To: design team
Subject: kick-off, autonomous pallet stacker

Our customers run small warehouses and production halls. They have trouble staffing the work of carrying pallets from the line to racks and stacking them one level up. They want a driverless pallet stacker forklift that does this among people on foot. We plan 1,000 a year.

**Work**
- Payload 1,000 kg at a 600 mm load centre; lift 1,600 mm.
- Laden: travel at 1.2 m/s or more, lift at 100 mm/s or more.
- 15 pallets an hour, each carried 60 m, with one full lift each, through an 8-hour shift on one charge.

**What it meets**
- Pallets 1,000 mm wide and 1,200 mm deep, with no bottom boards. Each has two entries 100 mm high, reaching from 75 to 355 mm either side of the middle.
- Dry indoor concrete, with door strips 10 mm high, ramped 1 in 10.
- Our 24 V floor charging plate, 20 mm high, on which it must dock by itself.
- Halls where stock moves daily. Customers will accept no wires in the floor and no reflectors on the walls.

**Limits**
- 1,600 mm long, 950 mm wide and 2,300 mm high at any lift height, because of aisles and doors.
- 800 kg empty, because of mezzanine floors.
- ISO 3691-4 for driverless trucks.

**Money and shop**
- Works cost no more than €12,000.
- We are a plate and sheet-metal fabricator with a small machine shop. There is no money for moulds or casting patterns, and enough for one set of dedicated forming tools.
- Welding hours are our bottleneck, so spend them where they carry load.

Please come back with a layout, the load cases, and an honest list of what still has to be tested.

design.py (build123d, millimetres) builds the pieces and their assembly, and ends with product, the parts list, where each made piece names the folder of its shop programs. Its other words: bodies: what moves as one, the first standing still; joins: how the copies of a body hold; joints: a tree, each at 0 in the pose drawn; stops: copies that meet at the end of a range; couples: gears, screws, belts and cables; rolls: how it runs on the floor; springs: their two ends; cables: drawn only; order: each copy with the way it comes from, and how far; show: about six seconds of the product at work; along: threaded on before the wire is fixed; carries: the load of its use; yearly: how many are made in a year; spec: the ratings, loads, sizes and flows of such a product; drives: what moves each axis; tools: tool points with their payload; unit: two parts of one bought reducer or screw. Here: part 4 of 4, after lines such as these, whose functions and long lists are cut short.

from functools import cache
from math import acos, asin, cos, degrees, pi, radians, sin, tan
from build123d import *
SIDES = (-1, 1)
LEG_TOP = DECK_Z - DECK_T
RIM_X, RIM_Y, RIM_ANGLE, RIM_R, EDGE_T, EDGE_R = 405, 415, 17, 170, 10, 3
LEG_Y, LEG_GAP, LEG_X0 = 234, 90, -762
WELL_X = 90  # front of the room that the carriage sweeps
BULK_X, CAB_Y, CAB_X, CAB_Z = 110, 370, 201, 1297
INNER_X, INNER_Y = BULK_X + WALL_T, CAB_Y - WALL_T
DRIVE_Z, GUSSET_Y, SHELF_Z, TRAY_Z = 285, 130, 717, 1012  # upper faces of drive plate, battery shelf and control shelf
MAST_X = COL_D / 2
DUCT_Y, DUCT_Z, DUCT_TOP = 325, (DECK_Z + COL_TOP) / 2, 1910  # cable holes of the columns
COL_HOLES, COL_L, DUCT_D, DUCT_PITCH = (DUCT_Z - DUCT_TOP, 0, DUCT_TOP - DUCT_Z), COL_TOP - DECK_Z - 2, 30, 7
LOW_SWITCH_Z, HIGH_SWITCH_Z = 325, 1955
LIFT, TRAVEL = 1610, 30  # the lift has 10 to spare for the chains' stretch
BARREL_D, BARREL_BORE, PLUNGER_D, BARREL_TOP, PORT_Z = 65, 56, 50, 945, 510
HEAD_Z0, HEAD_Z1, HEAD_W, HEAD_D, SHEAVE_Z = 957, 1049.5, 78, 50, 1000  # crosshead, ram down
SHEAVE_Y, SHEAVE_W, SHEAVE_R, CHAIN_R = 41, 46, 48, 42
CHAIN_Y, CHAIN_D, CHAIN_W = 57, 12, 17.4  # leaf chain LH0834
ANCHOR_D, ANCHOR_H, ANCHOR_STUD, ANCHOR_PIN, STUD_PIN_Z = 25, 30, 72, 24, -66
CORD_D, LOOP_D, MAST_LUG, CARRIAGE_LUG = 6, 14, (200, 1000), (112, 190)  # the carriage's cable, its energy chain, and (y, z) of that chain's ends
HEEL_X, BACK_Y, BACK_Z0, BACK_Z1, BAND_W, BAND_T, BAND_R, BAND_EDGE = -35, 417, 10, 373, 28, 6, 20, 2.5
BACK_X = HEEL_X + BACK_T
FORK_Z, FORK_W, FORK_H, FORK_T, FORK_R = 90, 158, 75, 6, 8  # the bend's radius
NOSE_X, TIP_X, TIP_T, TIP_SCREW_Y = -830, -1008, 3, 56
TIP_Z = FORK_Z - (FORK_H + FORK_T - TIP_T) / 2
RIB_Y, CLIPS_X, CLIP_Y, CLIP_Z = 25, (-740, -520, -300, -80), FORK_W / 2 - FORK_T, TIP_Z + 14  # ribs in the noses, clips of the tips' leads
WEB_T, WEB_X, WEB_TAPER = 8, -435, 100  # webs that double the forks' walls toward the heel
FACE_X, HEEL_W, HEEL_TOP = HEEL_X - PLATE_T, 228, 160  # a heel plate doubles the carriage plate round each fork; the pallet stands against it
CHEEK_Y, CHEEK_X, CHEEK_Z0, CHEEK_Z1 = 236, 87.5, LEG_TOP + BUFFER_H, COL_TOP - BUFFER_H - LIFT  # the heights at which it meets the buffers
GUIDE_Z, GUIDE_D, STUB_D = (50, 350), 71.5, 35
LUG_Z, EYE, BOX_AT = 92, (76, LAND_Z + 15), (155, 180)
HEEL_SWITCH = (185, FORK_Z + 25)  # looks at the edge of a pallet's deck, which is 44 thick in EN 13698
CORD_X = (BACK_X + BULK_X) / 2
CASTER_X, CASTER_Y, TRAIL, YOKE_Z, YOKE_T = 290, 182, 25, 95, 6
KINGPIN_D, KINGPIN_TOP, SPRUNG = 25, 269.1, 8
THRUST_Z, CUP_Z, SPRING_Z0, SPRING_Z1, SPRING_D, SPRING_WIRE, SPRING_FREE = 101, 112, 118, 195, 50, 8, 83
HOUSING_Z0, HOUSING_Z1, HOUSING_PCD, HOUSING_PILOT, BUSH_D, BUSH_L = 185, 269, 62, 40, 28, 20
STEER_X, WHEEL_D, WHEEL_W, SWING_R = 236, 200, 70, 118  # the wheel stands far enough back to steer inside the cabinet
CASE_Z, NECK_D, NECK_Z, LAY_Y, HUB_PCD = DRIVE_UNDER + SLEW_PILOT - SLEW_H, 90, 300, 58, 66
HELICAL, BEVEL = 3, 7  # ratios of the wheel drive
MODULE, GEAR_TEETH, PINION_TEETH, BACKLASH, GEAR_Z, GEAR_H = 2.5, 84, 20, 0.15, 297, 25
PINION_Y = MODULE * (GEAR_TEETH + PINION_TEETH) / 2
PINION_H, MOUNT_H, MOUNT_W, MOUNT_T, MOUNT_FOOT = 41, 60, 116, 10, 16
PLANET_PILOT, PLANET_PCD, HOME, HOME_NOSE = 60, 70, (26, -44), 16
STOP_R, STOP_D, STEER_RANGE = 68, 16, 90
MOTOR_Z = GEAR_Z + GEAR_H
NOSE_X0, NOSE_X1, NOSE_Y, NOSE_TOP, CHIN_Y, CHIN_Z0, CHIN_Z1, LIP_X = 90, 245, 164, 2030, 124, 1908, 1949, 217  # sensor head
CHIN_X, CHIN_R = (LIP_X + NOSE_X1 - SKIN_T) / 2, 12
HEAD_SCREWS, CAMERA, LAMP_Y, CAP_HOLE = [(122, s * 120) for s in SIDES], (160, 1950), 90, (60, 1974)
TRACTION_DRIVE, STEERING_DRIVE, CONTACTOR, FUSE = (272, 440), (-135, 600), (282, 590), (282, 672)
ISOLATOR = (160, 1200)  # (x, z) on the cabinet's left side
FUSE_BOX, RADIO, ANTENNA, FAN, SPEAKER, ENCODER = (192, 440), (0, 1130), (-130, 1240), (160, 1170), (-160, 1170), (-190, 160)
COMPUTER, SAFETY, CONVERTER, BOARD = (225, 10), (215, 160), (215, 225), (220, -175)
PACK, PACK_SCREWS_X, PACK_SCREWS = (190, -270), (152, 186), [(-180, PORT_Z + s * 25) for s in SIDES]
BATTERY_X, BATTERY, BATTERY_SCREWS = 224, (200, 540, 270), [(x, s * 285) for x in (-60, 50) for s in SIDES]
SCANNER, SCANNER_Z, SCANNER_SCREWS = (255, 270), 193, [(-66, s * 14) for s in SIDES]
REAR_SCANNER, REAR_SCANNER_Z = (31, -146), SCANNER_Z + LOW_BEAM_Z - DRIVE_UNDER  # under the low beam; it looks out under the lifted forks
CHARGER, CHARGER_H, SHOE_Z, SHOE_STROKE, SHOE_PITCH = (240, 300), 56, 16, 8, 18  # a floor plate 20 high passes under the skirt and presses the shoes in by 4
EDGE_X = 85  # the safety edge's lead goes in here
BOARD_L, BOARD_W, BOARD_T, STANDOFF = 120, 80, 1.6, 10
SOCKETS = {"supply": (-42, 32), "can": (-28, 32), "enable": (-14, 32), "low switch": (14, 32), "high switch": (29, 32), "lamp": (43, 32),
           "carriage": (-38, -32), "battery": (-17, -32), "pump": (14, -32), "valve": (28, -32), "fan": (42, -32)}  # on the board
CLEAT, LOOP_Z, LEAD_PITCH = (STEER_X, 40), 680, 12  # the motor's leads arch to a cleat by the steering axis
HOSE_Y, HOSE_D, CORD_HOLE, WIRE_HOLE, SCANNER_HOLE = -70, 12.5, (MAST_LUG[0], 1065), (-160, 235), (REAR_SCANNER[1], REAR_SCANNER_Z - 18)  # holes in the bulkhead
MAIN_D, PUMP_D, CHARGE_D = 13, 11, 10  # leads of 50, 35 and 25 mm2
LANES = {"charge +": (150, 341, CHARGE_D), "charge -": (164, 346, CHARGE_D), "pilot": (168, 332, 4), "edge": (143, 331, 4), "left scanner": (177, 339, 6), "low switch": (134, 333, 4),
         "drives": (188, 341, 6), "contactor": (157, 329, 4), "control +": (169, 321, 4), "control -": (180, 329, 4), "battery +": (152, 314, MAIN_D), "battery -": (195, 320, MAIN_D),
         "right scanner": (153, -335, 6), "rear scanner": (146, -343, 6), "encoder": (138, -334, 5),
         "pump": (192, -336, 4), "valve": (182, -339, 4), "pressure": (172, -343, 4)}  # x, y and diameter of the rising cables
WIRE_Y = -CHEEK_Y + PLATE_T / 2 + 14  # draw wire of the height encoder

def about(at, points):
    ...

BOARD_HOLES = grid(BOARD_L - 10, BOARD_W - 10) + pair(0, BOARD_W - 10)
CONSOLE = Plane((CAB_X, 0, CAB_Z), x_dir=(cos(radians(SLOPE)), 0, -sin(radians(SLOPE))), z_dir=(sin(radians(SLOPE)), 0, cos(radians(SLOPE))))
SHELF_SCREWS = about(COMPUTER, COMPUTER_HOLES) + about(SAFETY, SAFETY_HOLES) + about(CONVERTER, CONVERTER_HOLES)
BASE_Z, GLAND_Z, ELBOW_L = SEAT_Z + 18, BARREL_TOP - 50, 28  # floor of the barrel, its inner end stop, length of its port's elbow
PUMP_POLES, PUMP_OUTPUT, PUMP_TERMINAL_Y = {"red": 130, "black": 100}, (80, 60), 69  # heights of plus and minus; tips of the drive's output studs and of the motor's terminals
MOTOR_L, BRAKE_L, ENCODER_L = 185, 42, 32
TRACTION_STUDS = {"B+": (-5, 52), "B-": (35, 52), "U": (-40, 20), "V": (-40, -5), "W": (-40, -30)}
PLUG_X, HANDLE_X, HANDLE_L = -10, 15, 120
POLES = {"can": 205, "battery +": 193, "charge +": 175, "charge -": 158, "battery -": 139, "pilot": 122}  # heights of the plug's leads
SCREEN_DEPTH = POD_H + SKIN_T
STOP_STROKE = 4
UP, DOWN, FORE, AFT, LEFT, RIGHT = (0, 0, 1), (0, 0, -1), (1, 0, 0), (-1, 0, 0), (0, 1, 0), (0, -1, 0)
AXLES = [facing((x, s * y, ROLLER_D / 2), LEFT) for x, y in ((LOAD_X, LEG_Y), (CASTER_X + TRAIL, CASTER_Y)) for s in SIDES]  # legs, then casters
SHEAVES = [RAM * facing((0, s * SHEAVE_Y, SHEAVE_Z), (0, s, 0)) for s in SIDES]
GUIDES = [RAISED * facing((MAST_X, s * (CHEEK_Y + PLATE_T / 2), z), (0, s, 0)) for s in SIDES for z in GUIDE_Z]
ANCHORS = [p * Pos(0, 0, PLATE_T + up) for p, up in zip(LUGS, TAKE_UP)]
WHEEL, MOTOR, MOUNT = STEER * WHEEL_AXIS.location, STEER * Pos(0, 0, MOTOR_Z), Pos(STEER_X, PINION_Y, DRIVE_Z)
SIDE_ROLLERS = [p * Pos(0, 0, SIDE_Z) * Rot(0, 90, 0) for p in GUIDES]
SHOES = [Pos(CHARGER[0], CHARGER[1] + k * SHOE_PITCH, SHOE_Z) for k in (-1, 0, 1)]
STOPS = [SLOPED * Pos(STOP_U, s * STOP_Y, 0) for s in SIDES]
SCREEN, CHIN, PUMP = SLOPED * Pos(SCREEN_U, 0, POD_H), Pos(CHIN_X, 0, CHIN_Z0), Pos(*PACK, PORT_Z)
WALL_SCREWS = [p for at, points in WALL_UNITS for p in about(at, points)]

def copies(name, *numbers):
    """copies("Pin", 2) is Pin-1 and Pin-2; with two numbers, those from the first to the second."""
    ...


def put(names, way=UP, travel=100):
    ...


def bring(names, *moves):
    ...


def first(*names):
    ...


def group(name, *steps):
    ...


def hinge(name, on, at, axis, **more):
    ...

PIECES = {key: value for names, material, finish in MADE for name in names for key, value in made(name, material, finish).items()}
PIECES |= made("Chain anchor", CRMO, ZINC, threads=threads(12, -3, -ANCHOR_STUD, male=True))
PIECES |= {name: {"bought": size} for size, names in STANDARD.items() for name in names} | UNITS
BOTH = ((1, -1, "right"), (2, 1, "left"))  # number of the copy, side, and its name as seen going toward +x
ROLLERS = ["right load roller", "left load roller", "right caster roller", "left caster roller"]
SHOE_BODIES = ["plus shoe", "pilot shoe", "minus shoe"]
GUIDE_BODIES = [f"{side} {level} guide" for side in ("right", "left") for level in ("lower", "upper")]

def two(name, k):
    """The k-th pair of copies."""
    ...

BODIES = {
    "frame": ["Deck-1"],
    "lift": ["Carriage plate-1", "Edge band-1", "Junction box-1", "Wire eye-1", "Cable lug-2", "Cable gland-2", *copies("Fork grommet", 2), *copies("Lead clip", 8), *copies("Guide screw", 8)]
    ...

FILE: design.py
JOINTS = [
    {"name": "lift", "type": "slide", "on": "frame", "moves": "lift", "at": (MAST_X, 0, GUIDE_Z[0] + TRAVEL), "axis": UP, "range": [-TRAVEL, LIFT - TRAVEL]},
    {"name": "ram", "type": "slide", "on": "frame", "moves": "ram", "at": (MAST_X, 0, BARREL_TOP), "axis": UP, "range": [-TRAVEL / 2, (LIFT - TRAVEL) / 2]},
    hinge("steering", "frame", (STEER_X, 0, CASE_Z + 12), UP, range=[-STEER_RANGE, STEER_RANGE]),
    hinge("pinion", "frame", (STEER_X, PINION_Y, DRIVE_Z + MOUNT_H), UP),
    hinge("traction", "steering", WHEEL.position, LEFT),
    hinge("layshaft", "steering", (STEER_X, LAY_Y, WHEEL_D), UP),
    hinge("rotor", "steering", MOTOR.position, UP),
    *[hinge(name, "lift", (p * Pos(0, 0, 18)).position, LEFT) for name, p in zip(GUIDE_BODIES, GUIDES)],
    *[hinge(f"{name} side", "lift", p.position, FORE) for name, p in zip(GUIDE_BODIES, SIDE_ROLLERS)],
    *[{"name": name, "type": "slide", "on": "frame", "moves": name, "at": tuple(p.position), "axis": UP, "range": [0, SHOE_STROKE], "holds_by": "load"} for name, p in zip(SHOE_BODIES, SHOES)],
    *[hinge(f"{side} sheave", "ram", (SHEAVES[k - 1] * Pos(0, 0, SHEAVE_W / 2)).position, LEFT) for k, s, side in BOTH],
    *[{"name": f"{side} caster", "type": "turn-slide", "on": "frame", "moves": f"{side} caster", "at": (CASTER_X, s * CASTER_Y, HOUSING_Z0), "axis": UP,
       "range": {"slide": [0, SPRUNG], "turn": [-180, 180]}} for k, s, side in BOTH],
    *[hinge(name, on, p.position, LEFT) for name, on, p in zip(ROLLERS, ("frame", "frame", "right caster", "left caster"), AXLES)],
    *[{"name": f"{side} stop", "type": "slide", "on": "frame", "moves": f"{side} stop", "at": tuple(STOPS[k - 1].position), "axis": tuple(-CONSOLE.z_dir), "range": [0, STOP_STROKE],
       "holds_by": [f"Stop switch-{k}", f"Stop button-{k}"]} for k, s, side in BOTH],
]

# Fillet welds by MAG on the frame, TIG on the covers; the frame is coated black, and above the deck the mast blue
LEGS, CABINET_SIDES = ["Right leg-1", "Left leg-1"], ["Cabinet side-1", "Switch side-1"]
WELDS = [("Deck-1", c) for c in ("Skirt-1", "Cross bar-1", "Bulkhead-1", *LEGS, *copies("Foot", 2), *CABINET_SIDES, *copies("Gusset", 2))]
WELDS += [("Skirt-1", c) for c in copies("Wheel guard", 4) + copies("Foot", 2)]
WELDS += [("Bulkhead-1", c) for c in ("Drive plate-1", "Battery shelf-1", *CABINET_SIDES, *copies("Gusset", 2), "Low beam-1", "Anchor beam-1", "Cable lug-1")]
WELDS += [("Cylinder seat-1", "Cross bar-1"), ("Anchor beam-1", "Chain bridge-1"), ("Carriage plate-1", "Edge band-1"), ("Carriage plate-1", "Cable lug-2")]
WELDS += [("Hood wall-1", "Console-1"), ("Console-1", "Screen pod-1"), ("Cap wall-1", "Cap lid-1"), ("Head cover-1", "Head chin-1"), ("Head cover-1", "Head base-1")]
WELDS += [("Front panel-1", c) for c in copies("Panel tab", 4) + copies("Panel ear", 2)] + [("Scanner band-1", c) for c in copies("Baffle", 2)]
for k, s, side in BOTH:
    WELDS += [(LEGS[k - 1], c) for c in (f"Rail-{k}", "Cylinder seat-1", "Cross bar-1")]
    WELDS += [(CABINET_SIDES[k - 1], c) for c in ("Drive plate-1", "Battery shelf-1")] + [(f"Gusset-{k}", "Drive plate-1")]
    WELDS += [(f"Rail-{k}", c) for c in (f"Column-{k}", "Low beam-1", "Anchor beam-1", "Top tie-1")]
    WELDS += [("Carriage plate-1", f"{name}-{k}") for name in ("Cheek", "Chain lug", "Heel plate", "Fork")] + [(f"Heel plate-{k}", f"Fork-{k}")] + [(c, f"Cheek-{k}") for c in two("Guide stub", k)]
    WELDS += [(f"Fork-{k}", f"Fork end-{k}"), (f"Fork-{k}", f"Nose plate-{k}"), (f"Fork end-{k}", f"Nose sole-{k}"), (f"Caster yoke-{k}", f"Kingpin-{k}")]
    WELDS += [(c, f"{name}-{k}") for c in two("Nose rib", k) for name in ("Fork end", "Nose plate", "Nose sole")] + [(c, f"Fork-{k}") for c in two("Fork web", k)]
    WELDS += [(c, f"Fork-{k}") for c in two("Lead clip", 2 * k - 1)] + [(c, f"Fork web-{k + 1}") for c in two("Lead clip", 2 * k)]
    WELDS += [(f"Pod side-{k}", "Screen pod-1"), (f"Pod side-{k}", "Console-1"), (f"Head side-{k}", "Head cover-1")]
PRESSED = [(c, f"Roller hub-{k}") for k in range(1, 5) for c in two("Roller bearing outer", k)] + [(f"Roller collar-{k}", f"Roller bearing inner-{k}") for k in range(1, 9)]
PRESSED += [(c, f"Sheave-{k}") for k in (1, 2) for c in two("Sheave bearing outer", k)] + [(c, f"Caster housing-{k}") for k in (1, 2) for c in two("Kingpin bush", k)]
PRESSED += [(c, "Drive plate-1") for c in copies("Mount dowel", 2) + copies("Panel pin", 2)] + [(f"Ear nut-{k}", f"Panel ear-{k}") for k in (1, 2)]
PRESSED += [("Steering stop pin-1", "Steering gear-1"), ("Gear dowel-1", "Gear case-1")] + [(c, f"Fork tip-{k}") for k in (1, 2) for c in two("Tip nut", k)]
SHELF_NUTS = copies("Standoff", len(BOARD_HOLES)) + copies("Control nut", len(SHELF_SCREWS))
PRESSED += [(c, "Control shelf-1") for c in SHELF_NUTS + copies("Shelf stud", 2)] + [(c, "Head base-1") for c in copies("Head nut", 2)] + [(c, "Cap lid-1") for c in copies("Lid stud", 4)]
WALL_GROMMETS, SHELF_GROMMETS = ["Hose grommet-1", *copies("Duct grommet", 2), *copies("Cord grommet", 2), "Encoder grommet-1"], ["Left shelf grommet-1", "Right shelf grommet-1"]
PLATE_GROMMETS = ["Left plate grommet-1", "Right plate grommet-1"]
SNAPPED = [(c, "Bulkhead-1") for c in WALL_GROMMETS] + [(c, "Drive plate-1") for c in PLATE_GROMMETS] + [(c, "Battery shelf-1") for c in SHELF_GROMMETS]
SNAPPED += [("Deck grommet-1", "Deck-1"), ("Cap grommet-1", "Cap wall-1")] + [(f"{a} grommet-{k}", f"{b}-{k}") for a, b in (("Fork", "Fork end"), ("Column", "Column")) for k in (1, 2)]
JOINS = [[*p, "weld"] for p in WELDS] + [[*p, "press"] for p in PRESSED]
JOINS += [["Safety edge-1", "Deck-1", "glue"], ["Scanner band-1", "Front panel-1", "glue"], ["Screen glass-1", "Touchscreen-1", "glue"]] + [[*p, "snap"] for p in SNAPPED]
JOINS += [[f"{a}-{k}", f"{b}-{k}", "rests"] for a, b in (("Spring cup", "Thrust bearing"), ("Thrust bearing", "Kingpin")) for k in (1, 2)]  # the spring holds them down


def bearing(kind, k):
    return [f"{kind} bearing inner-{k}", f"{kind} bearing outer-{k}"]


def roller(k):
    """A roller with its bearings and collars, built aside."""
    return group(f"roller {k}", first(f"Roller hub-{k}", f"Roller tread-{k}"), put(bearing("Roller", 2 * k - 1), RIGHT, 30), put(bearing("Roller", 2 * k), LEFT, 30),
                 put(f"Roller collar-{2 * k - 1}", RIGHT, 30), put(f"Roller collar-{2 * k}", LEFT, 30))


def opened(name):
    return {"put": [name], "in_place": "opened"}


def anchor(k, aside):
    return [group(f"anchor {k}", first(f"Chain anchor-{k}"), put(f"Anchor lock nut-{k}", DOWN, 70)), put(f"@anchor {k}", UP, 80), bring(f"Anchor nut-{k}", (0, 0, -38), aside), opened(f"Stud split pin-{k}")]


def scanner(k):
    return group(f"scanner {k}", first(f"Scanner bracket-{k}"), put(f"Safety scanner-{k}", DOWN, 30), put(two("Scanner screw", k), UP, 30))


def each(steps):
    """The steps for the right side, then for the left."""
    return [step for k, s, side in BOTH for step in steps(k, s)]


NORMAL = tuple(CONSOLE.z_dir)
INWARD = tuple(-CONSOLE.z_dir)
OUT = (300, 0, 0)  # out of the cabinet's open front
# Chains, hose and cables are fitted before the covers; the chains are laid into the anchors' combs as their pins go in
ORDER = [
    first("Cross bar-1"), put("Cylinder seat-1", AFT), put("Right leg-1", RIGHT), put("Left leg-1", LEFT),
    group("mast", first("Rail-1"), put("Column-1", RIGHT, 170), put(["Low beam-1", "Anchor beam-1", "Top tie-1"], LEFT), put("Rail-2", LEFT), put("Column-2", LEFT, 170), put("Chain bridge-1")),
    put("@mast"), put("Deck-1", FORE, 300), put("Skirt-1", DOWN), put(copies("Foot", 2), DOWN), put(copies("Wheel guard", 4), DOWN),
    put("Bulkhead-1", FORE, 300), put(copies("Gusset", 2), FORE, 300), put("Drive plate-1", FORE, 300), put("Battery shelf-1", FORE, 300),
    put("Cabinet side-1", RIGHT), put("Switch side-1", LEFT), put("Cable lug-1", AFT, 130),
    put("Safety edge-1", FORE, 420), put(copies("Mount dowel", 2) + copies("Panel pin", 2), UP, 40), put(copies("Buffer", 2), UP, 80),
    put(["Deck grommet-1", *PLATE_GROMMETS, *SHELF_GROMMETS], UP, 50),
    *each(lambda k, s: [roller(k), put(f"@roller {k}"), put(f"Leg axle-{k}", (0, s, 0), 140), put(two("Axle set screw", k), UP, 50)]),
    *each(lambda k, s: [
        group(f"housing {k}", first(f"Caster housing-{k}"), put(f"Kingpin bush-{2 * k - 1}", DOWN, 30), put(f"Kingpin bush-{2 * k}", UP, 30)),
        put(f"@housing {k}", DOWN, 280), put(copies("Housing screw", 4 * k - 3, 4 * k), DOWN, 40),
        group(f"caster {k}", first(f"Caster yoke-{k}"), put(f"Kingpin-{k}", UP, 30), roller(k + 2), put(f"@roller {k + 2}", DOWN), put(f"Caster axle-{k}", RIGHT, 120),
              put(f"Caster axle washer-{k}", LEFT, 20), put(f"Caster axle screw-{k}", LEFT, 30), *[put(f"{name}-{k}", UP, 190) for name in ("Thrust bearing", "Spring cup", "Caster spring")]),
        put(f"@caster {k}", DOWN, 290), put(f"Kingpin washer-{k}", UP, 30), put(f"Kingpin screw-{k}", UP, 40)]),
    scanner(3), put("@scanner 3", AFT, 130), bring(two("Scanner bracket screw", 3), (0, 0, -30), (0, 70, 0), (-130, 0, 0)),
    bring("Height encoder-1", (0, -20, 0), (-130, 0, 0)), put(copies("Encoder screw", 2), AFT, 130),
    *anchor(1, (-110, 0, 0)), *anchor(2, (-110, 0, 0)), put("Cable gland-1", UP, 30), put(copies("Column grommet", 2), FORE, 20),
    bring(["Cylinder barrel-1", "Plunger-1"], (0, 0, 20), (-150, 0, 0)), put("Cylinder strap-1", AFT), put(copies("Strap screw", 2), AFT, 40),
    group("carriage", first("Carriage plate-1"), put(["Edge band-1", *copies("Heel plate", 2)], AFT), put([*copies("Cheek", 2), *copies("Chain lug", 2), "Cable lug-2"], FORE), *each(lambda k, s: [
        group(f"fork {k}", first(f"Fork-{k}"), put(two("Fork web", k), DOWN), put(f"Fork end-{k}", AFT), put([f"Nose plate-{k}", f"Nose sole-{k}"], AFT), put(two("Nose rib", k), AFT, 200),
              put(copies("Lead clip", 4 * k - 3, 4 * k), DOWN)), put(f"@fork {k}", DOWN), put(two("Guide stub", k), (0, s, 0), 40)]), *each(lambda k, s: [
            group(f"tip {k}", first(f"Fork tip-{k}"), put(two("Tip nut", k), AFT, 15), put(f"Tip sensor-{k}", FORE, 200)),
            put(f"Fork grommet-{k}", FORE, 30), put(f"@tip {k}", AFT, 200), put(two("Tip screw", k), FORE, 20), *anchor(k + 2, (80, 0, 0)), put(two("Guide roller", k), (0, s, 0), 40),
            *[put([f"Guide cap-{n}", f"Side roller-{n}"], (0, s, 0), 40) for n in (2 * k - 1, 2 * k)], put(copies("Guide screw", 4 * k - 3, 4 * k), (0, s, 0), 20)]),
        put(copies("Heel sensor", 2), FORE, 40), put("Junction box-1", FORE, 40), put(copies("Box screw", 2), FORE, 30), put("Wire eye-1", LEFT, 30), put("Cable gland-2", UP, 30)),
    put("@carriage", UP, 2000),
    group("crosshead", first("Crosshead-1"), put("Sheave axle-1", LEFT, 170), put("Crosshead set screw-1", AFT, 20), *each(lambda k, s: [
        put(f"Sheave shim-{k}", (0, s, 0), 60),
        group(f"sheave {k}", first(f"Sheave-{k}"), put(bearing("Sheave", 2 * k - 1), (0, -s, 0), 30), put(f"Sheave spacer-{k}", (0, s, 0), 50), put(bearing("Sheave", 2 * k), (0, s, 0), 30)),
        put(f"@sheave {k}", (0, s, 0), 60), put(f"Sheave washer-{k}", (0, s, 0), 20), put(f"Sheave bolt-{k}", (0, s, 0), 30)])),
    bring("@crosshead", (0, 0, 30), (-150, 0, 0)), put("Crosshead set screw-2", AFT, 100),
    *each(lambda k, s: [bring(f"Chain pin-{k}", (0, 40 * s, 0), (-150, 0, 0)), put(f"Chain pin-{k + 2}", (0, s, 0), 40)]), *[opened(c) for c in copies("Chain split pin", 4)],
    put("Chain keeper-1", UP, 60), put(copies("Keeper screw", 2), UP, 20),
    *each(lambda k, s: [group(f"top {k}", first(f"Top plate-{k}"), put(f"Buffer-{k + 2}", DOWN, 30)), put(f"@top {k}", UP, 30)]), put(copies("Top screw", 8), UP, 30),
    put("Isolator-1", RIGHT), put(copies("Isolator screw", 2), RIGHT),
    put(copies("Lift switch", 2), FORE, 300), put(WALL_GROMMETS, FORE, 300), put("Antenna-1", AFT, 20), put("Panel nut-1", FORE, 300),
    put(["Steering drive-1", "Traction drive-1", "Main contactor-1", "Main fuse-1", "Fuse box-1", "Radio-1", "Speaker-1", "Fan-1"], FORE, 300),
    put(copies("Unit screw", len(WALL_SCREWS)), FORE, 300), put(copies("Fan screw", 4), FORE, 300),
    put("Cable cleat-1", FORE, 300), bring(copies("Cleat screw", 2), (0, 0, -70), OUT),
    group("wheel drive", first("Gear case-1", "Input shaft-1", "Layshaft-1", "Wheel shaft-1"), put("Gear dowel-1", UP, 30), put(["Wheel rim-1", "Wheel tyre-1"], RIGHT, 160),
          put(copies("Wheel bolt", 5), RIGHT, 70), put(["Slewing ring inner-1", "Slewing ring outer-1"], UP, 80), put(copies("Inner ring screw", 8), UP, 60)),
    put("@wheel drive", DOWN, 310), bring(copies("Outer ring screw", 8), (0, 0, 70), OUT),
    group("gear", first("Steering gear-1"), put("Steering stop pin-1", DOWN, 40), put("Home target-1", UP, 30)),
    bring("@gear", (0, 0, 40), (300, 0, 0)), put(copies("Gear screw", 6), UP, 50),
    bring(["Traction motor-1", "Traction rotor-1", "Traction brake-1", "Traction encoder-1"], (0, 0, 70), (300, 0, 0)), bring(copies("Motor screw", 4), (0, 0, 300), OUT),
    group("steering unit", first("Steering mount-1"), put(["Steering motor-1", "Steering shaft-1"], UP, 60), put(copies("Gearbox screw", 4), DOWN, 70),
          put("Steering pinion-1", DOWN, 70), put("Pinion set screw-1", (sin(pi / PINION_TEETH), -cos(pi / PINION_TEETH), 0), 60), put("Home switch-1", UP, 260)),
    bring("@steering unit", (0, 0, 50), (0, 30, 0), (300, 0, 0)), bring(copies("Mount screw", 4), (0, 0, 330), OUT),
    *each(lambda k, s: [scanner(k), put(f"@scanner {k}", (0.6, 0.8 * s, 0), 250), bring(two("Scanner bracket screw", k), (0, 0, -30), (0, 50 * s, 0), OUT)]),
    put(["Charging block-1", *copies("Charging contact", 3)], DOWN), put(copies("Charger screw", 2), DOWN, 70),
    group("power pack", first("Valve block-1", "Oil tank-1", "Pump motor-1", "Pressure switch-1"), put(copies("Pack tie screw", 2), UP, 240),
          put("Pump drive-1", FORE, 20), put(copies("Pump drive screw", 2), FORE, 50), put("Pack bracket-1", LEFT, 30), put(copies("Pack screw", 2), LEFT, 40)),
    put("@power pack", FORE, 300), put(copies("Pack bracket screw", 2), FORE, 20),
    put("Battery-1", FORE, 300), put(copies("Battery screw", 4), UP, 20),
    group("shelf", first("Control shelf-1"), put(SHELF_NUTS + copies("Shelf stud", 2), DOWN, 20)), put("@shelf", FORE, 300), put(copies("Shelf screw", 4), FORE, 300),
    bring(["Navigation computer-1", "Safety controller-1", "Converter-1"], (0, 0, 10), OUT), put(copies("Control screw", len(SHELF_SCREWS)), UP, 300),
    put("IO board-1", UP, 300), put(copies("Board screw", len(BOARD_HOLES)), UP, 300),
    group("camera", first("Camera bracket-1"), put("Ceiling camera-1", UP, 30), put(copies("Camera screw", 2), DOWN, 20)), put("@camera", FORE), put(copies("Camera bracket screw", 2), FORE, 20),
    group("cap", first("Cap wall-1"), put("Cap lid-1", UP, 200), put(copies("Lid stud", 4), UP, 30), put("Cap grommet-1", FORE, 20)),
    put("@cap", UP, 230), put(copies("Lid nut", 4), DOWN, 230),
    group("head", first("Head cover-1"), put("Head side-1", RIGHT, 20), put("Head side-2", LEFT, 20), put("Head chin-1", DOWN, 60),
          group("base", first("Head base-1"), put(copies("Head nut", 2), UP, 10)), put("@base", DOWN, 30), bring("Depth camera-1", (0, 0, 5), (-200, 0, 0)),
          put(copies("Depth camera screw", 2), DOWN, 15), put("Warning lamp-1", DOWN, 40), put("Panel nut-2", UP, 30)),
    put("@head", UP, 130), put(copies("Head screw", 2), DOWN, 20), put("Cap liner-1", DOWN), put(copies("Liner screw", 2), DOWN, 20),
    group("hood", first("Hood wall-1"), put("Console-1"), put("Screen pod-1"), put("Pod side-1", RIGHT), put("Pod side-2", LEFT), put(["Touchscreen-1", "Screen glass-1"], NORMAL, 50),
          put(copies("Screen clamp", 2), INWARD, 20), put(copies("Clamp screw", 4), INWARD, 20), put(copies("Stop collar", 2), NORMAL, 20),
          *[put([f"Stop switch-{k}", f"Stop button-{k}"], NORMAL, 60) for k in (1, 2)], put(copies("Stop nut", 2), INWARD, 45)),
    bring("@hood", (0, 0, 35), (300, 0, 0)), put(copies("Hood screw", 3), AFT, 20),
    group("band", first("Scanner band-1"), put(copies("Baffle", 2), AFT, 200)),
    group("panel", first("Front panel-1"), put(copies("Panel tab", 4) + copies("Panel ear", 2), AFT), put(copies("Ear nut", 2), RIGHT, 10), put("@band", AFT, 200)),
    bring("@panel", (0, 0, 12), (200, 0, 0)), put(copies("Panel screw", 2), LEFT, 20),
]


def run(body, d, *corners, bend=3.5):
    """A cable's points along corners on one body; each corner is rounded to bend diameters."""
    ways = [(Vector(b) - Vector(a)).normalized() for a, b in zip(corners, corners[1:])]
    points = [(Vector(corners[0]), ways[0])]
    for at, a, b in zip(corners[1:], ways, ways[1:]):
        reach = bend * d * tan(radians(a.get_angle(b)) / 2)
        points += [(Vector(at) - a * reach, a), (Vector(at) + b * reach, b)]
    return [[body, tuple(p), tuple(w)] for p, w in points + [(Vector(corners[-1]), ways[-1])]]


def lead(d, colour, *corners, body="frame", before=(), after=(), **more):
    return {"d": d, "finish": f"{colour} rubber", "through": [*before, *run(body, d, *corners, **more), *after]}


def over_sheave(y):
    """From the front of a sheave over its top to its back."""
    return [["ram", (MAST_X + CHAIN_R * cos(a), y, SHEAVE_Z + TRAVEL / 2 + CHAIN_R * sin(a)), (-sin(a), 0, cos(a))] for a in (k * pi / 4 for k in range(5))]


def down_to(end, z):
    """The last two corners of a cable that comes along at height z and drops into its plug."""
    return (*end[:2], z), end


def upright(x, y, z0, z1):
    return (x, y, z0), (x, y, z1)


def rising(name, z0, z1):
    return upright(*LANES[name][:2], z0, z1)


def on_wall(unit_at, y, z, high):
    return INNER_X + high, unit_at[0] + y, unit_at[1] + z


def socket(name):
    return BOARD[0] + SOCKETS[name][0], BOARD[1] + SOCKETS[name][1], TRAY_Z + STANDOFF + BOARD_T


def safety_plug(row, k):
    return SAFETY[0] + 36 * row, SAFETY[1] + 8 * k, TRAY_Z + 94


def converter_plug(row, k):
    return CONVERTER[0] + 39 * row, CONVERTER[1] + 12 * k, TRAY_Z + 42


def computer_port(side, k, z):
    """The last three corners of a cable that comes along at height z to a port in the computer's side."""
    x, y = COMPUTER[0] + 20 * k, COMPUTER[1] + side * 89
    return *upright(x, y + side * 23, z, TRAY_Z + 20), (x, y, TRAY_Z + 20)


def battery_plug(pole, x):
    """From a pole of the battery's plug back to x."""
    y, z = BATTERY[1] / 2 + 17, SHELF_Z + POLES[pole]
    return (BATTERY_X + PLUG_X, y, z), (x, y, z)


def isolator_stud(s, z):
    """From the height z up to a stud of the isolator."""
    return upright(ISOLATOR[0] + 14 * s, INNER_Y - 50, z, ISOLATOR[1] - 6)


def charging_lead(name, colour, start, x, z):
    """From the collector up its lane to z, and by x to the battery's plug."""
    return lead(LANES[name][2], colour, start, *rising(name, start[2], z), *battery_plug(name, x)[::-1], bend=3)


def pump_lead(colour):
    """From an output stud of the pump drive, in a bow, to the motor's terminal."""
    bow_y = PUMP_TERMINAL_Y + 40
    corners = [PUMP_OUTPUT, (PUMP_OUTPUT[0], bow_y), (0, bow_y), (0, PUMP_TERMINAL_Y)]
    return lead(PUMP_D, colour, *[(x, y, PORT_Z + PUMP_POLES[colour]) for x, y in about(PACK, corners)])

def column(side, k, z):
    """From the cap down the inside of a column, through the bulkhead, and up to the height z."""
    x, y = 134 + 6 * k, side * DUCT_Y + k * DUCT_PITCH
    return (x, y - side * 45, DUCT_TOP), (x, y, DUCT_TOP), *upright(60, y, DUCT_TOP, DUCT_Z), *upright(150, y, DUCT_Z, z)


def steering_plug(x, k, y):
    """From a plug of the steering drive along the bulkhead, behind the traction motor, to y."""
    z = STEERING_DRIVE[1] + 9 * k
    return (x, STEERING_DRIVE[0] + 65, z), (x, y, z)


def fuse_way(x, y, z):
    """From the top of the fuse box up to z."""
    return upright(x, FUSE_BOX[0] + y, FUSE_BOX[1] + 40, z)


def from_chin(k, x):
    """Out of the sensor head into the cap, and along it at x."""
    y, z = CAP_HOLE[0] + k * DUCT_PITCH, CAP_HOLE[1]
    return (CHIN_X + 4, y, z), (x, y, z), (x, 215, z)


def stop_lead(k, s):
    """It runs across the hood and back, so that the hood can be lifted and drawn forward with it plugged in."""
    start, corner = (tuple((STOPS[k - 1] * Pos(0, 0, n)).position) for n in (-42, -64))
    x, z, turn_y = corner[0], 1185 + 6 * s, 0 if s > 0 else 240
    return lead(5, "yellow", start, corner, (x, s * 240, z), (x, turn_y, z), (x + 45, turn_y, z - 30), *down_to(safety_plug(1, k), z - 30))


def fork_leads(s):
    """From the heel and tip sensors of one fork to the junction box; the tip's lead lies between leg and fork wall."""
    x, box, clips, tip = BACK_X + 7, BOX_AT[1] + TRAVEL, CLIP_Z + TRAVEL, TIP_Z + TRAVEL
    y, heel, lane, inner = s * HEEL_SWITCH[0], HEEL_SWITCH[1] + TRAVEL, s * (LEG_Y - CLIP_Y + 2.5), s * (LEG_Y - CLIP_Y + WEB_T + 2.5)
    if s > 0:
        from_heel, from_tip = [(30, BOX_AT[0] + 12, box), (BACK_X + 24, BOX_AT[0] + 12, box)], [(x, inner, box - 23)]
    else:
        across_to_box = lambda z: [(x - 3, inner + 20, z), (x - 3, BOX_AT[0] - 22, z)]
        from_heel, from_tip = [(30, y, box), (x - 3, y, box), across_to_box(box)[1]], [(x, inner, box - 14), *across_to_box(box - 14)]
    return [lead(4, "black", (HEEL_X + 46, y, heel), (30, y, heel), *from_heel, body="lift"),
            lead(4, "black", (TIP_X + 46, s * LEG_Y, tip), (NOSE_X + 22, s * LEG_Y, tip), (NOSE_X + 38, lane, clips), (WEB_X - 40, lane, clips), (WEB_X, inner, clips), (x, inner, clips), *from_tip, body="lift")]


def hanging_loop():
    """From under the mast's cable lug, round a loop that rises at half the forks' speed, to under the carriage's."""
    (y0, z0), (y1, z1) = MAST_LUG, CARRIAGE_LUG
    r, middle = (y0 - y1) / 2, z1 - 40 + TRAVEL / 2
    loop = [["ram", (CORD_X, y1 + r + r * cos(a), middle - r * sin(a)), (0, -sin(a), -cos(a))] for a in (k * pi / 4 for k in range(5))]
    return [["frame", (CORD_X, y0, z0), DOWN], *loop, ["lift", (CORD_X, y1, z1 + TRAVEL), UP]]


CHAIN_ENDS = [tuple((p * Pos(0, 0, ANCHOR_H)).position) for p in ANCHORS]
B_PLUS, B_MINUS = (on_wall(TRACTION_DRIVE, *TRACTION_STUDS[name], 55) for name in ("B+", "B-"))
LIVE, SWITCHED = (on_wall(CONTACTOR, s * 13, 0, 70) for s in SIDES)
MOTOR_TOP, CORD_TOP = MOTOR_Z + MOTOR_L + BRAKE_L + ENCODER_L, CARRIAGE_LUG[1] + TRAVEL + 55

# Two leaf chains LH0834, breaking at 33 kN and carrying 5.4 kN each; they are drawn round
LIFT_LINES = [{"d": CHAIN_D, "finish": "blackened steel", "through": [["frame", CHAIN_ENDS[k - 1], UP], *over_sheave(s * CHAIN_Y), ["lift", CHAIN_ENDS[k + 1], DOWN]]} for k, s, side in BOTH]
LIFT_LINES += [
    lead(HOSE_D, "black", (MAST_X + ELBOW_L, HOSE_Y, PORT_Z), (PACK[0] + 32, HOSE_Y, PORT_Z), (PACK[0] + 32, PACK[1] + 67, PORT_Z), bend=4),  # hose SAE 100R17 DN6, 210 bar
    {"d": 1, "finish": "stainless steel", "through": [["frame", (EYE[0], WIRE_Y, ENCODER[1] + 48), UP], ["lift", (EYE[0], WIRE_Y, EYE[1] + TRAVEL - 10), UP]]},  # draw wire
    {"d": LOOP_D, "finish": "black plastic", "through": hanging_loop()},
]
POWER = [
    lead(MAIN_D, "red", *battery_plug("battery +", 134), (134, 287, 1110), *isolator_stud(-1, 1160)),
    lead(MAIN_D, "red", *isolator_stud(1, 1150)[::-1], (166, 304, 1090), (156, 305, 960), *rising("battery +", 900, FUSE[1] + 6)),
    lead(MAIN_D, "red", on_wall(FUSE, -30, 0, 40), (190, FUSE[0] - 26, 645), on_wall(CONTACTOR, -13, 6, 67)),
    lead(MAIN_D, "red", on_wall(CONTACTOR, 13, -6, 67), (185, SWITCHED[1], 555), (170, B_PLUS[1], 525), (170, B_PLUS[1], B_PLUS[2] + 6)),
    lead(MAIN_D, "black", *battery_plug("battery -", 160), *rising("battery -", SHELF_Z + 30, 560), (170, B_MINUS[1], 525), (170, B_MINUS[1], B_MINUS[2] + 6), bend=3),
    lead(PUMP_D, "red", SWITCHED, (260, SWITCHED[1], CONTACTOR[1]), (328, 180, 640), (328, -150, 640), (292, -215, 640), (292, PACK[1] + 23, PORT_Z + PUMP_POLES["red"])),
    lead(PUMP_D, "black", B_MINUS, (255, B_MINUS[1], B_MINUS[2]), (328, 180, 610), (328, -150, 610), (292, -215, 610), (292, PACK[1] + 23, PORT_Z + PUMP_POLES["black"])),
    *[pump_lead(colour) for colour in PUMP_POLES],
    charging_lead("charge +", "red", (CHARGER[0] - 55, CHARGER[1] - 8, 36), 150, 790),
    charging_lead("charge -", "black", (CHARGER[0] - 55, CHARGER[1] + 22, 36), 176, 770),
    charging_lead("pilot", "white", (CHARGER[0] - 55, CHARGER[1] + 14, 60), 198, 745),
    lead(5, "red", *fuse_way(146, 10, 510), (194, 215, 510), (194, *B_PLUS[1:]), B_PLUS),
    lead(5, "red", *steering_plug(132, 1, 92), (132, 92, 425), on_wall(FUSE_BOX, -18, -15, 14)),
    lead(5, "black", *steering_plug(132, 0, 82), (132, 82, 380), (140, 180, 380), (204, 205, 380), *upright(204, 255, 380, 470), (204, *B_MINUS[1:]), B_MINUS),
    *[lead(8, "orange", (STEER_X + dx, CLEAT[1] - 10, LOOP_Z), *upright(STEER_X + dx, stud[1], LOOP_Z, stud[2]), stud,
           before=run("steering", 8, *upright(STEER_X + dx, -61, MOTOR_Z + MOTOR_L - 10, MOTOR_TOP + 10)))
      for dx, stud in ((LEAD_PITCH * (k - 1), on_wall(TRACTION_DRIVE, *TRACTION_STUDS[name], 55)) for k, name in enumerate("UVW"))],
    lead(7, "orange", *steering_plug(143, -1, 112), (143, 112, 477), (STEER_X - 30, 112, 477)),
    lead(4, "red", *fuse_way(146, -10, 550), (184, 225, LIVE[2]), on_wall(CONTACTOR, -19, 0, 66)),
    lead(4, "red", *fuse_way(134, 12, 636), *rising("control +", 636, 1085), *down_to(converter_plug(-1, 1), 1085)),
    lead(4, "black", B_MINUS, (192, *B_MINUS[1:]), *rising("control -", 530, 1092), *down_to(converter_plug(-1, -1), 1092)),
    lead(5, "grey", *down_to(converter_plug(1, -1), 1128)[::-1], *down_to(safety_plug(1, 0), 1128)),
    lead(5, "grey", *down_to(converter_plug(1, 0), 1135)[::-1], *computer_port(1, 2, 1135)),
    lead(5, "grey", *down_to(converter_plug(1, 1), 1142)[::-1], *down_to(socket("supply"), 1142)),
]
SIGNALS = [
    lead(6, "green", *[(STEER_X, CLEAT[1] + y, LOOP_Z - LEAD_PITCH) for y in (-10, 30)], *upright(STEER_X + 26, 278, LOOP_Z - LEAD_PITCH, 391), on_wall(TRACTION_DRIVE, 6, -49, 55),
         before=run("steering", 6, *upright(STEER_X, -8, MOTOR_TOP, MOTOR_TOP + 20))),
    lead(5, "green", *steering_plug(143, 1, 90), (186, PINION_Y, 565), (STEER_X - 28, PINION_Y, 565)),
    lead(4, "black", *steering_plug(132, -2, 60), (132, 60, 455), (215, 78, 455), *upright(STEER_X + HOME[0], PINION_Y + HOME[1], 455, DRIVE_Z + MOUNT_H - HOME_NOSE + 46)),
    lead(6, "violet", *steering_plug(132, -1, 72), (132, 72, 368), (140, 180, 368), (198, 212, 368), (198, 290, 391), on_wall(TRACTION_DRIVE, 18, -49, 55)),
    lead(6, "violet", on_wall(TRACTION_DRIVE, 36, -49, 55), (200, 308, 391), *rising("drives", 440, 1135), *down_to(safety_plug(-1, 2), 1135)),
    lead(4, "black", on_wall(CONTACTOR, 24, 0, 40), *rising("contactor", CONTACTOR[1], 1128), *down_to(safety_plug(-1, 1), 1128)),
    lead(4, "yellow", *upright(EDGE_X, RIM_Y - 5, LEG_TOP, 64), (EDGE_X, 380, 64), (125, 380, 64), *rising("edge", 64, 1142), *down_to(safety_plug(-1, 0), 1142)),
    lead(6, "yellow", (SCANNER[0] - 38, SCANNER[1], 175), (190, SCANNER[1], 175), *rising("left scanner", 175, 1150), *down_to(safety_plug(-1, -1), 1150)),
    lead(6, "yellow", (SCANNER[0] - 38, -SCANNER[1], 175), (190, -SCANNER[1], 175), *rising("right scanner", 175, 1090), (175, -250, 1122), (175, 60, 1140), *down_to(safety_plug(-1, -2), 1140)),
    lead(6, "yellow", (REAR_SCANNER[0] + 38, *SCANNER_HOLE), (146, *SCANNER_HOLE), *rising("rear scanner", SCANNER_HOLE[1], 1098), (168, -250, 1128), (168, 60, 1146), *down_to(safety_plug(0, -2), 1146)),
    lead(4, "yellow", *rising("pressure", PORT_Z + 11, 1084), (182, -250, 1116), (182, 60, 1134), *down_to(safety_plug(0, -1), 1134)),
    *[stop_lead(k, s) for k, s, side in BOTH],
    lead(5, "violet", *battery_plug("can", 190), *upright(190, 276, 1000, 1072), (140, 262, 1080), (140, -207, 1080), *down_to(socket("battery"), 1080)),
    lead(5, "violet", *down_to(safety_plug(1, -1), 1128)[::-1], *computer_port(1, -1, 1128)),
    lead(4, "yellow", *down_to(safety_plug(1, -2), 1122)[::-1], *down_to(socket("enable"), 1122)),
    lead(5, "violet", *down_to(socket("can"), 1075)[::-1], *computer_port(-1, 0, 1075)),
    lead(4, "black", (PACK[0] + 68, PACK[1] - 28, PORT_Z + 115), (PACK[0] + 68, -318, PORT_Z + 115), *rising("pump", 660, 1060), *down_to(socket("pump"), 1060)),
    lead(4, "black", (PACK[0] + 80, PACK[1] - 8, PORT_Z + 17), (PACK[0] + 80, PACK[1] - 8, 548), (235, -325, 556), *rising("valve", 600, 1066), *down_to(socket("valve"), 1066)),
    lead(5, "violet", *upright(95, ENCODER[0] + 20, ENCODER[1] + 36, WIRE_HOLE[1] - 25), (90, *WIRE_HOLE), (140, *WIRE_HOLE), *rising("encoder", WIRE_HOLE[1], 1104), (161, -250, 1134), (161, 60, 1152), *down_to(safety_plug(0, 0), 1152)),
    lead(4, "black", (WELL_X + 46, CHEEK_Y, LOW_SWITCH_Z), (156, CHEEK_Y, LOW_SWITCH_Z), *rising("low switch", LOW_SWITCH_Z, 1000), *upright(146, 303, 1030, 1105), (160, 120, 1115), *down_to(socket("low switch"), 1115)),
    lead(4, "black", (WELL_X + 46, CHEEK_Y, HIGH_SWITCH_Z), (160, CHEEK_Y, HIGH_SWITCH_Z), *column(1, -1, 1120), (160, 120, 1120), *down_to(socket("high switch"), 1120)),
    lead(4, "black", (CHIN_X, LAMP_Y, CHIN_Z0 + 24), (CHIN_X, LAMP_Y, 1945), *from_chin(1, 160), *column(1, 0, 1125), (160, 120, 1125), *down_to(socket("lamp"), 1125)),
    lead(5, "blue", (CHIN_X, 42, CHIN_Z0 + 28), *from_chin(-1, 152), *column(1, 1, 1115), (155, 190, 1115), *computer_port(1, -3, 1115)),
    lead(5, "blue", (CAMERA[0], -26, CAMERA[1] + 20), (CAMERA[0], -215, CAMERA[1] + 20), *column(-1, 0, 1100), *computer_port(-1, -2, 1100)),
    lead(4, "black", (BULK_X + 14, *ANTENNA), (145, *ANTENNA), *down_to(on_wall(RADIO, -30, 48, 14), ANTENNA[1])),
    lead(6, "blue", on_wall(RADIO, -30, -20, 34), (185, -30, RADIO[1] - 20), *computer_port(-1, -1, RADIO[1] - 20)),
    lead(6, "grey", *[tuple((SCREEN * Pos(0, -60, -SCREEN_DEPTH - n)).position) for n in (0, 30)], (205, -40, 1200), (205, 100, 1200), (255, 100, 1170), *computer_port(-1, 1, 1170)),
    lead(4, "black", on_wall(SPEAKER, 0, 0, 40), (185, *SPEAKER), *computer_port(-1, 2, SPEAKER[1])),
    lead(3, "black", on_wall(FAN, -40, -20, 15), (INNER_X + 15, 90, FAN[1] - 20), (175, 60, 1110), *down_to(socket("fan"), 1110)),
    lead(CORD_D, "grey", *down_to(socket("carriage"), 1072)[::-1], (133, -150, 1072), (142, *CORD_HOLE), *upright(CORD_X, *CORD_HOLE, MAST_LUG[1] + 30),
         after=hanging_loop() + run("lift", CORD_D, *upright(CORD_X, CARRIAGE_LUG[0], CARRIAGE_LUG[1] + TRAVEL + 30, CORD_TOP), *upright(BACK_X + 14, BOX_AT[0], CORD_TOP, BOX_AT[1] + TRAVEL + 23))),
    *fork_leads(-1), *fork_leads(1),
]
# Supply rails
#   battery 24 V, 226 A with all drives at their ratings, 396 A peak: battery - plug (350 A) - isolator (400 A) - main fuse (250 A), and B- straight to the
#   traction drive's B- stud, which is the star point, all 50 mm2; charging collector to the battery, 100 A, 25 mm2
#   power 24 V, 220 A: main fuse - main contactor (400 A), which closes once its precharge relay and resistor have filled the drives - traction drive (50 mm2)
#   and pump drive (35 mm2); on through the 40 A fuse to the steering drive (6 mm2)
#   control 24 V, 6 A: main fuse - 10 A fuse - converter - computer, safety controller, IO board, and by the violet cable the logic of both servo drives; the IO board makes 3.3 V, 0.5 A
#   enable 24 V, 2 A: safety controller - IO board, for the pump drive's command and the lowering valve only
# Drives
#   traction motor, 70 A, 200 A peak: traction drive, three orange leads of 16 mm2; its brake and encoder: the same drive, green cable
#   steering motor, 20 A, 60 A peak: steering drive, orange cable; its encoder: green cable; home switch: the same drive, black cable
#   pump motor, 130 A: pump drive's M+ and M-, red and black leads of 35 mm2; that drive's speed and the lowering valve's flow are set by PWM from the IO board, black cables,
#   so that the forks creep at 10 mm/s and come down as fast empty as laden
# Safety
#   both stop buttons, the three scanners, the safety edge and the pressure switch (yellow cables), the height encoder, and the wheel's speed and
#   steering angle from both drives (violet cables): safety controller
#   a scanner makes the drives brake under control, and only then takes their torque and closes the brake; the main contactor stays in
#   a stop button or the edge drops the main contactor too (black cable), and the enable rail; the pressure switch drops that rail when the chains go slack in lowering
#   the truck travels with its forks 200 up, where the rear scanner sees under them; at any other height the safety controller holds it to 0.3 m/s
# Sensors and signals
#   battery management: CAN, through the IO board, violet cable; the collector's pilot contact: battery management, white lead
#   low and high lift switches: IO board, black cables
#   tip and heel sensors: junction box, then the grey cable in the energy chain to the IO board
#   fan and warning lamp: IO board, black cables
#   cameras and radio (blue cables), touchscreen (grey) and speaker (black): computer; antenna: radio, coaxial cable
#   each of these, and each scanner and sensor, has its supply, return and signals in that one cable
CABLES = LIFT_LINES + POWER + SIGNALS


def lift_to(mm):
    """The lift's move, with the sheaves rolling up their chains and the guide rollers up their tracks."""
    turns = {f"{side} sheave": degrees(mm / 2 / CHAIN_R) for k, s, side in BOTH} | {name: degrees(2 * mm / GUIDE_D) * (-1) ** k for k, name in enumerate(GUIDE_BODIES)}
    return {"lift": mm} | {name: round(angle) for name, angle in turns.items()}


PAYLOAD, LOAD_CENTRE = 1000, 600
product = {
    "name": "Autonomous pallet stacker",
    "yearly": 1000,
    "pieces": PIECES,
    "bodies": BODIES,
    "joins": JOINS,
    "joints": JOINTS,
    "stops": [{"joint": "lift", "at": -TRAVEL, "between": ["Cheek-1", "Buffer-1"]}, {"joint": "lift", "at": LIFT - TRAVEL, "between": ["Cheek-1", "Buffer-3"]}],
    "couples": [
        {"follows": "ram", "drive": "lift", "ratio": 0.5, "cable": True},  # it is the ram that drives the lift, through the chains
        {"follows": "pinion", "drive": "steering", "ratio": -GEAR_TEETH / PINION_TEETH, "between": ["Steering pinion-1", "Steering gear-1"]},
        {"follows": "layshaft", "drive": "traction", "ratio": BEVEL, "between": ["Layshaft-1", "Wheel shaft-1"], "unit": True},
        {"follows": "rotor", "drive": "layshaft", "ratio": -HELICAL, "between": ["Input shaft-1", "Layshaft-1"], "unit": True},
    ],
    "springs": [{"copy": f"Caster spring-{k}", "from": [f"{side} caster", (CASTER_X, s * CASTER_Y, SPRING_Z0)], "to": ["frame", (CASTER_X, s * CASTER_Y, SPRING_Z1)]} for k, s, side in BOTH],
    "drives": [
        {"joint": "lift", "by": ["Cylinder barrel-1", "Plunger-1"], "rated": 14000, "peak": 14700, "speed": 115, "brake": True},  # 150 bar, halved by the chains; a check valve is its brake
        {"joint": "steering", "by": ["Steering motor-1", "Steering shaft-1"], "rated": 190, "peak": 300, "speed": 60, "brake": False},  # 1.27 N m x 40 x 4.2 x 0.89
        {"joint": "traction", "by": ["Traction motor-1", "Traction rotor-1"], "rated": 93, "peak": 230, "speed": 857, "brake": True},  # 4.8 N m x 21 x 0.93; 1.5 m/s
    ],
    "tools": [{"on": "Fork-1", "at": (FACE_X - LOAD_CENTRE, 0, FORK_Z + TRAVEL), "payload_kg": PAYLOAD}],
    "carries": [{"on": copies("Fork", 2), "newtons": PAYLOAD * 9.81}],
    "rolls": {"along": FORE, "wheels": [["traction", "Wheel tyre-1"], *[[name, f"Roller tread-{k}"] for k, name in enumerate(ROLLERS, 1)]], "driven_by": "traction"},
    "cables": CABLES,
    "order": ORDER,
    "show": [
        {"move": lift_to(-TRAVEL), "seconds": 0.4},
        {"move": {"traction": -360}, "seconds": 1.2},
        {"move": lift_to(LIFT - TRAVEL), "seconds": 2},
        {"move": lift_to(200 - TRAVEL), "seconds": 1.4},
        {"move": {"traction": 0}, "seconds": 1.2},
        {"move": {"steering": STEER_RANGE}, "seconds": 0.6},
        {"move": {"steering": 0} | lift_to(0), "seconds": 0.6},
    ],
    "spec": {"size": [RIM_X - TIP_X, 2 * BACK_Y, NOSE_TOP], "grams": 680000, "volts": 24, "run_hours": 8},
}
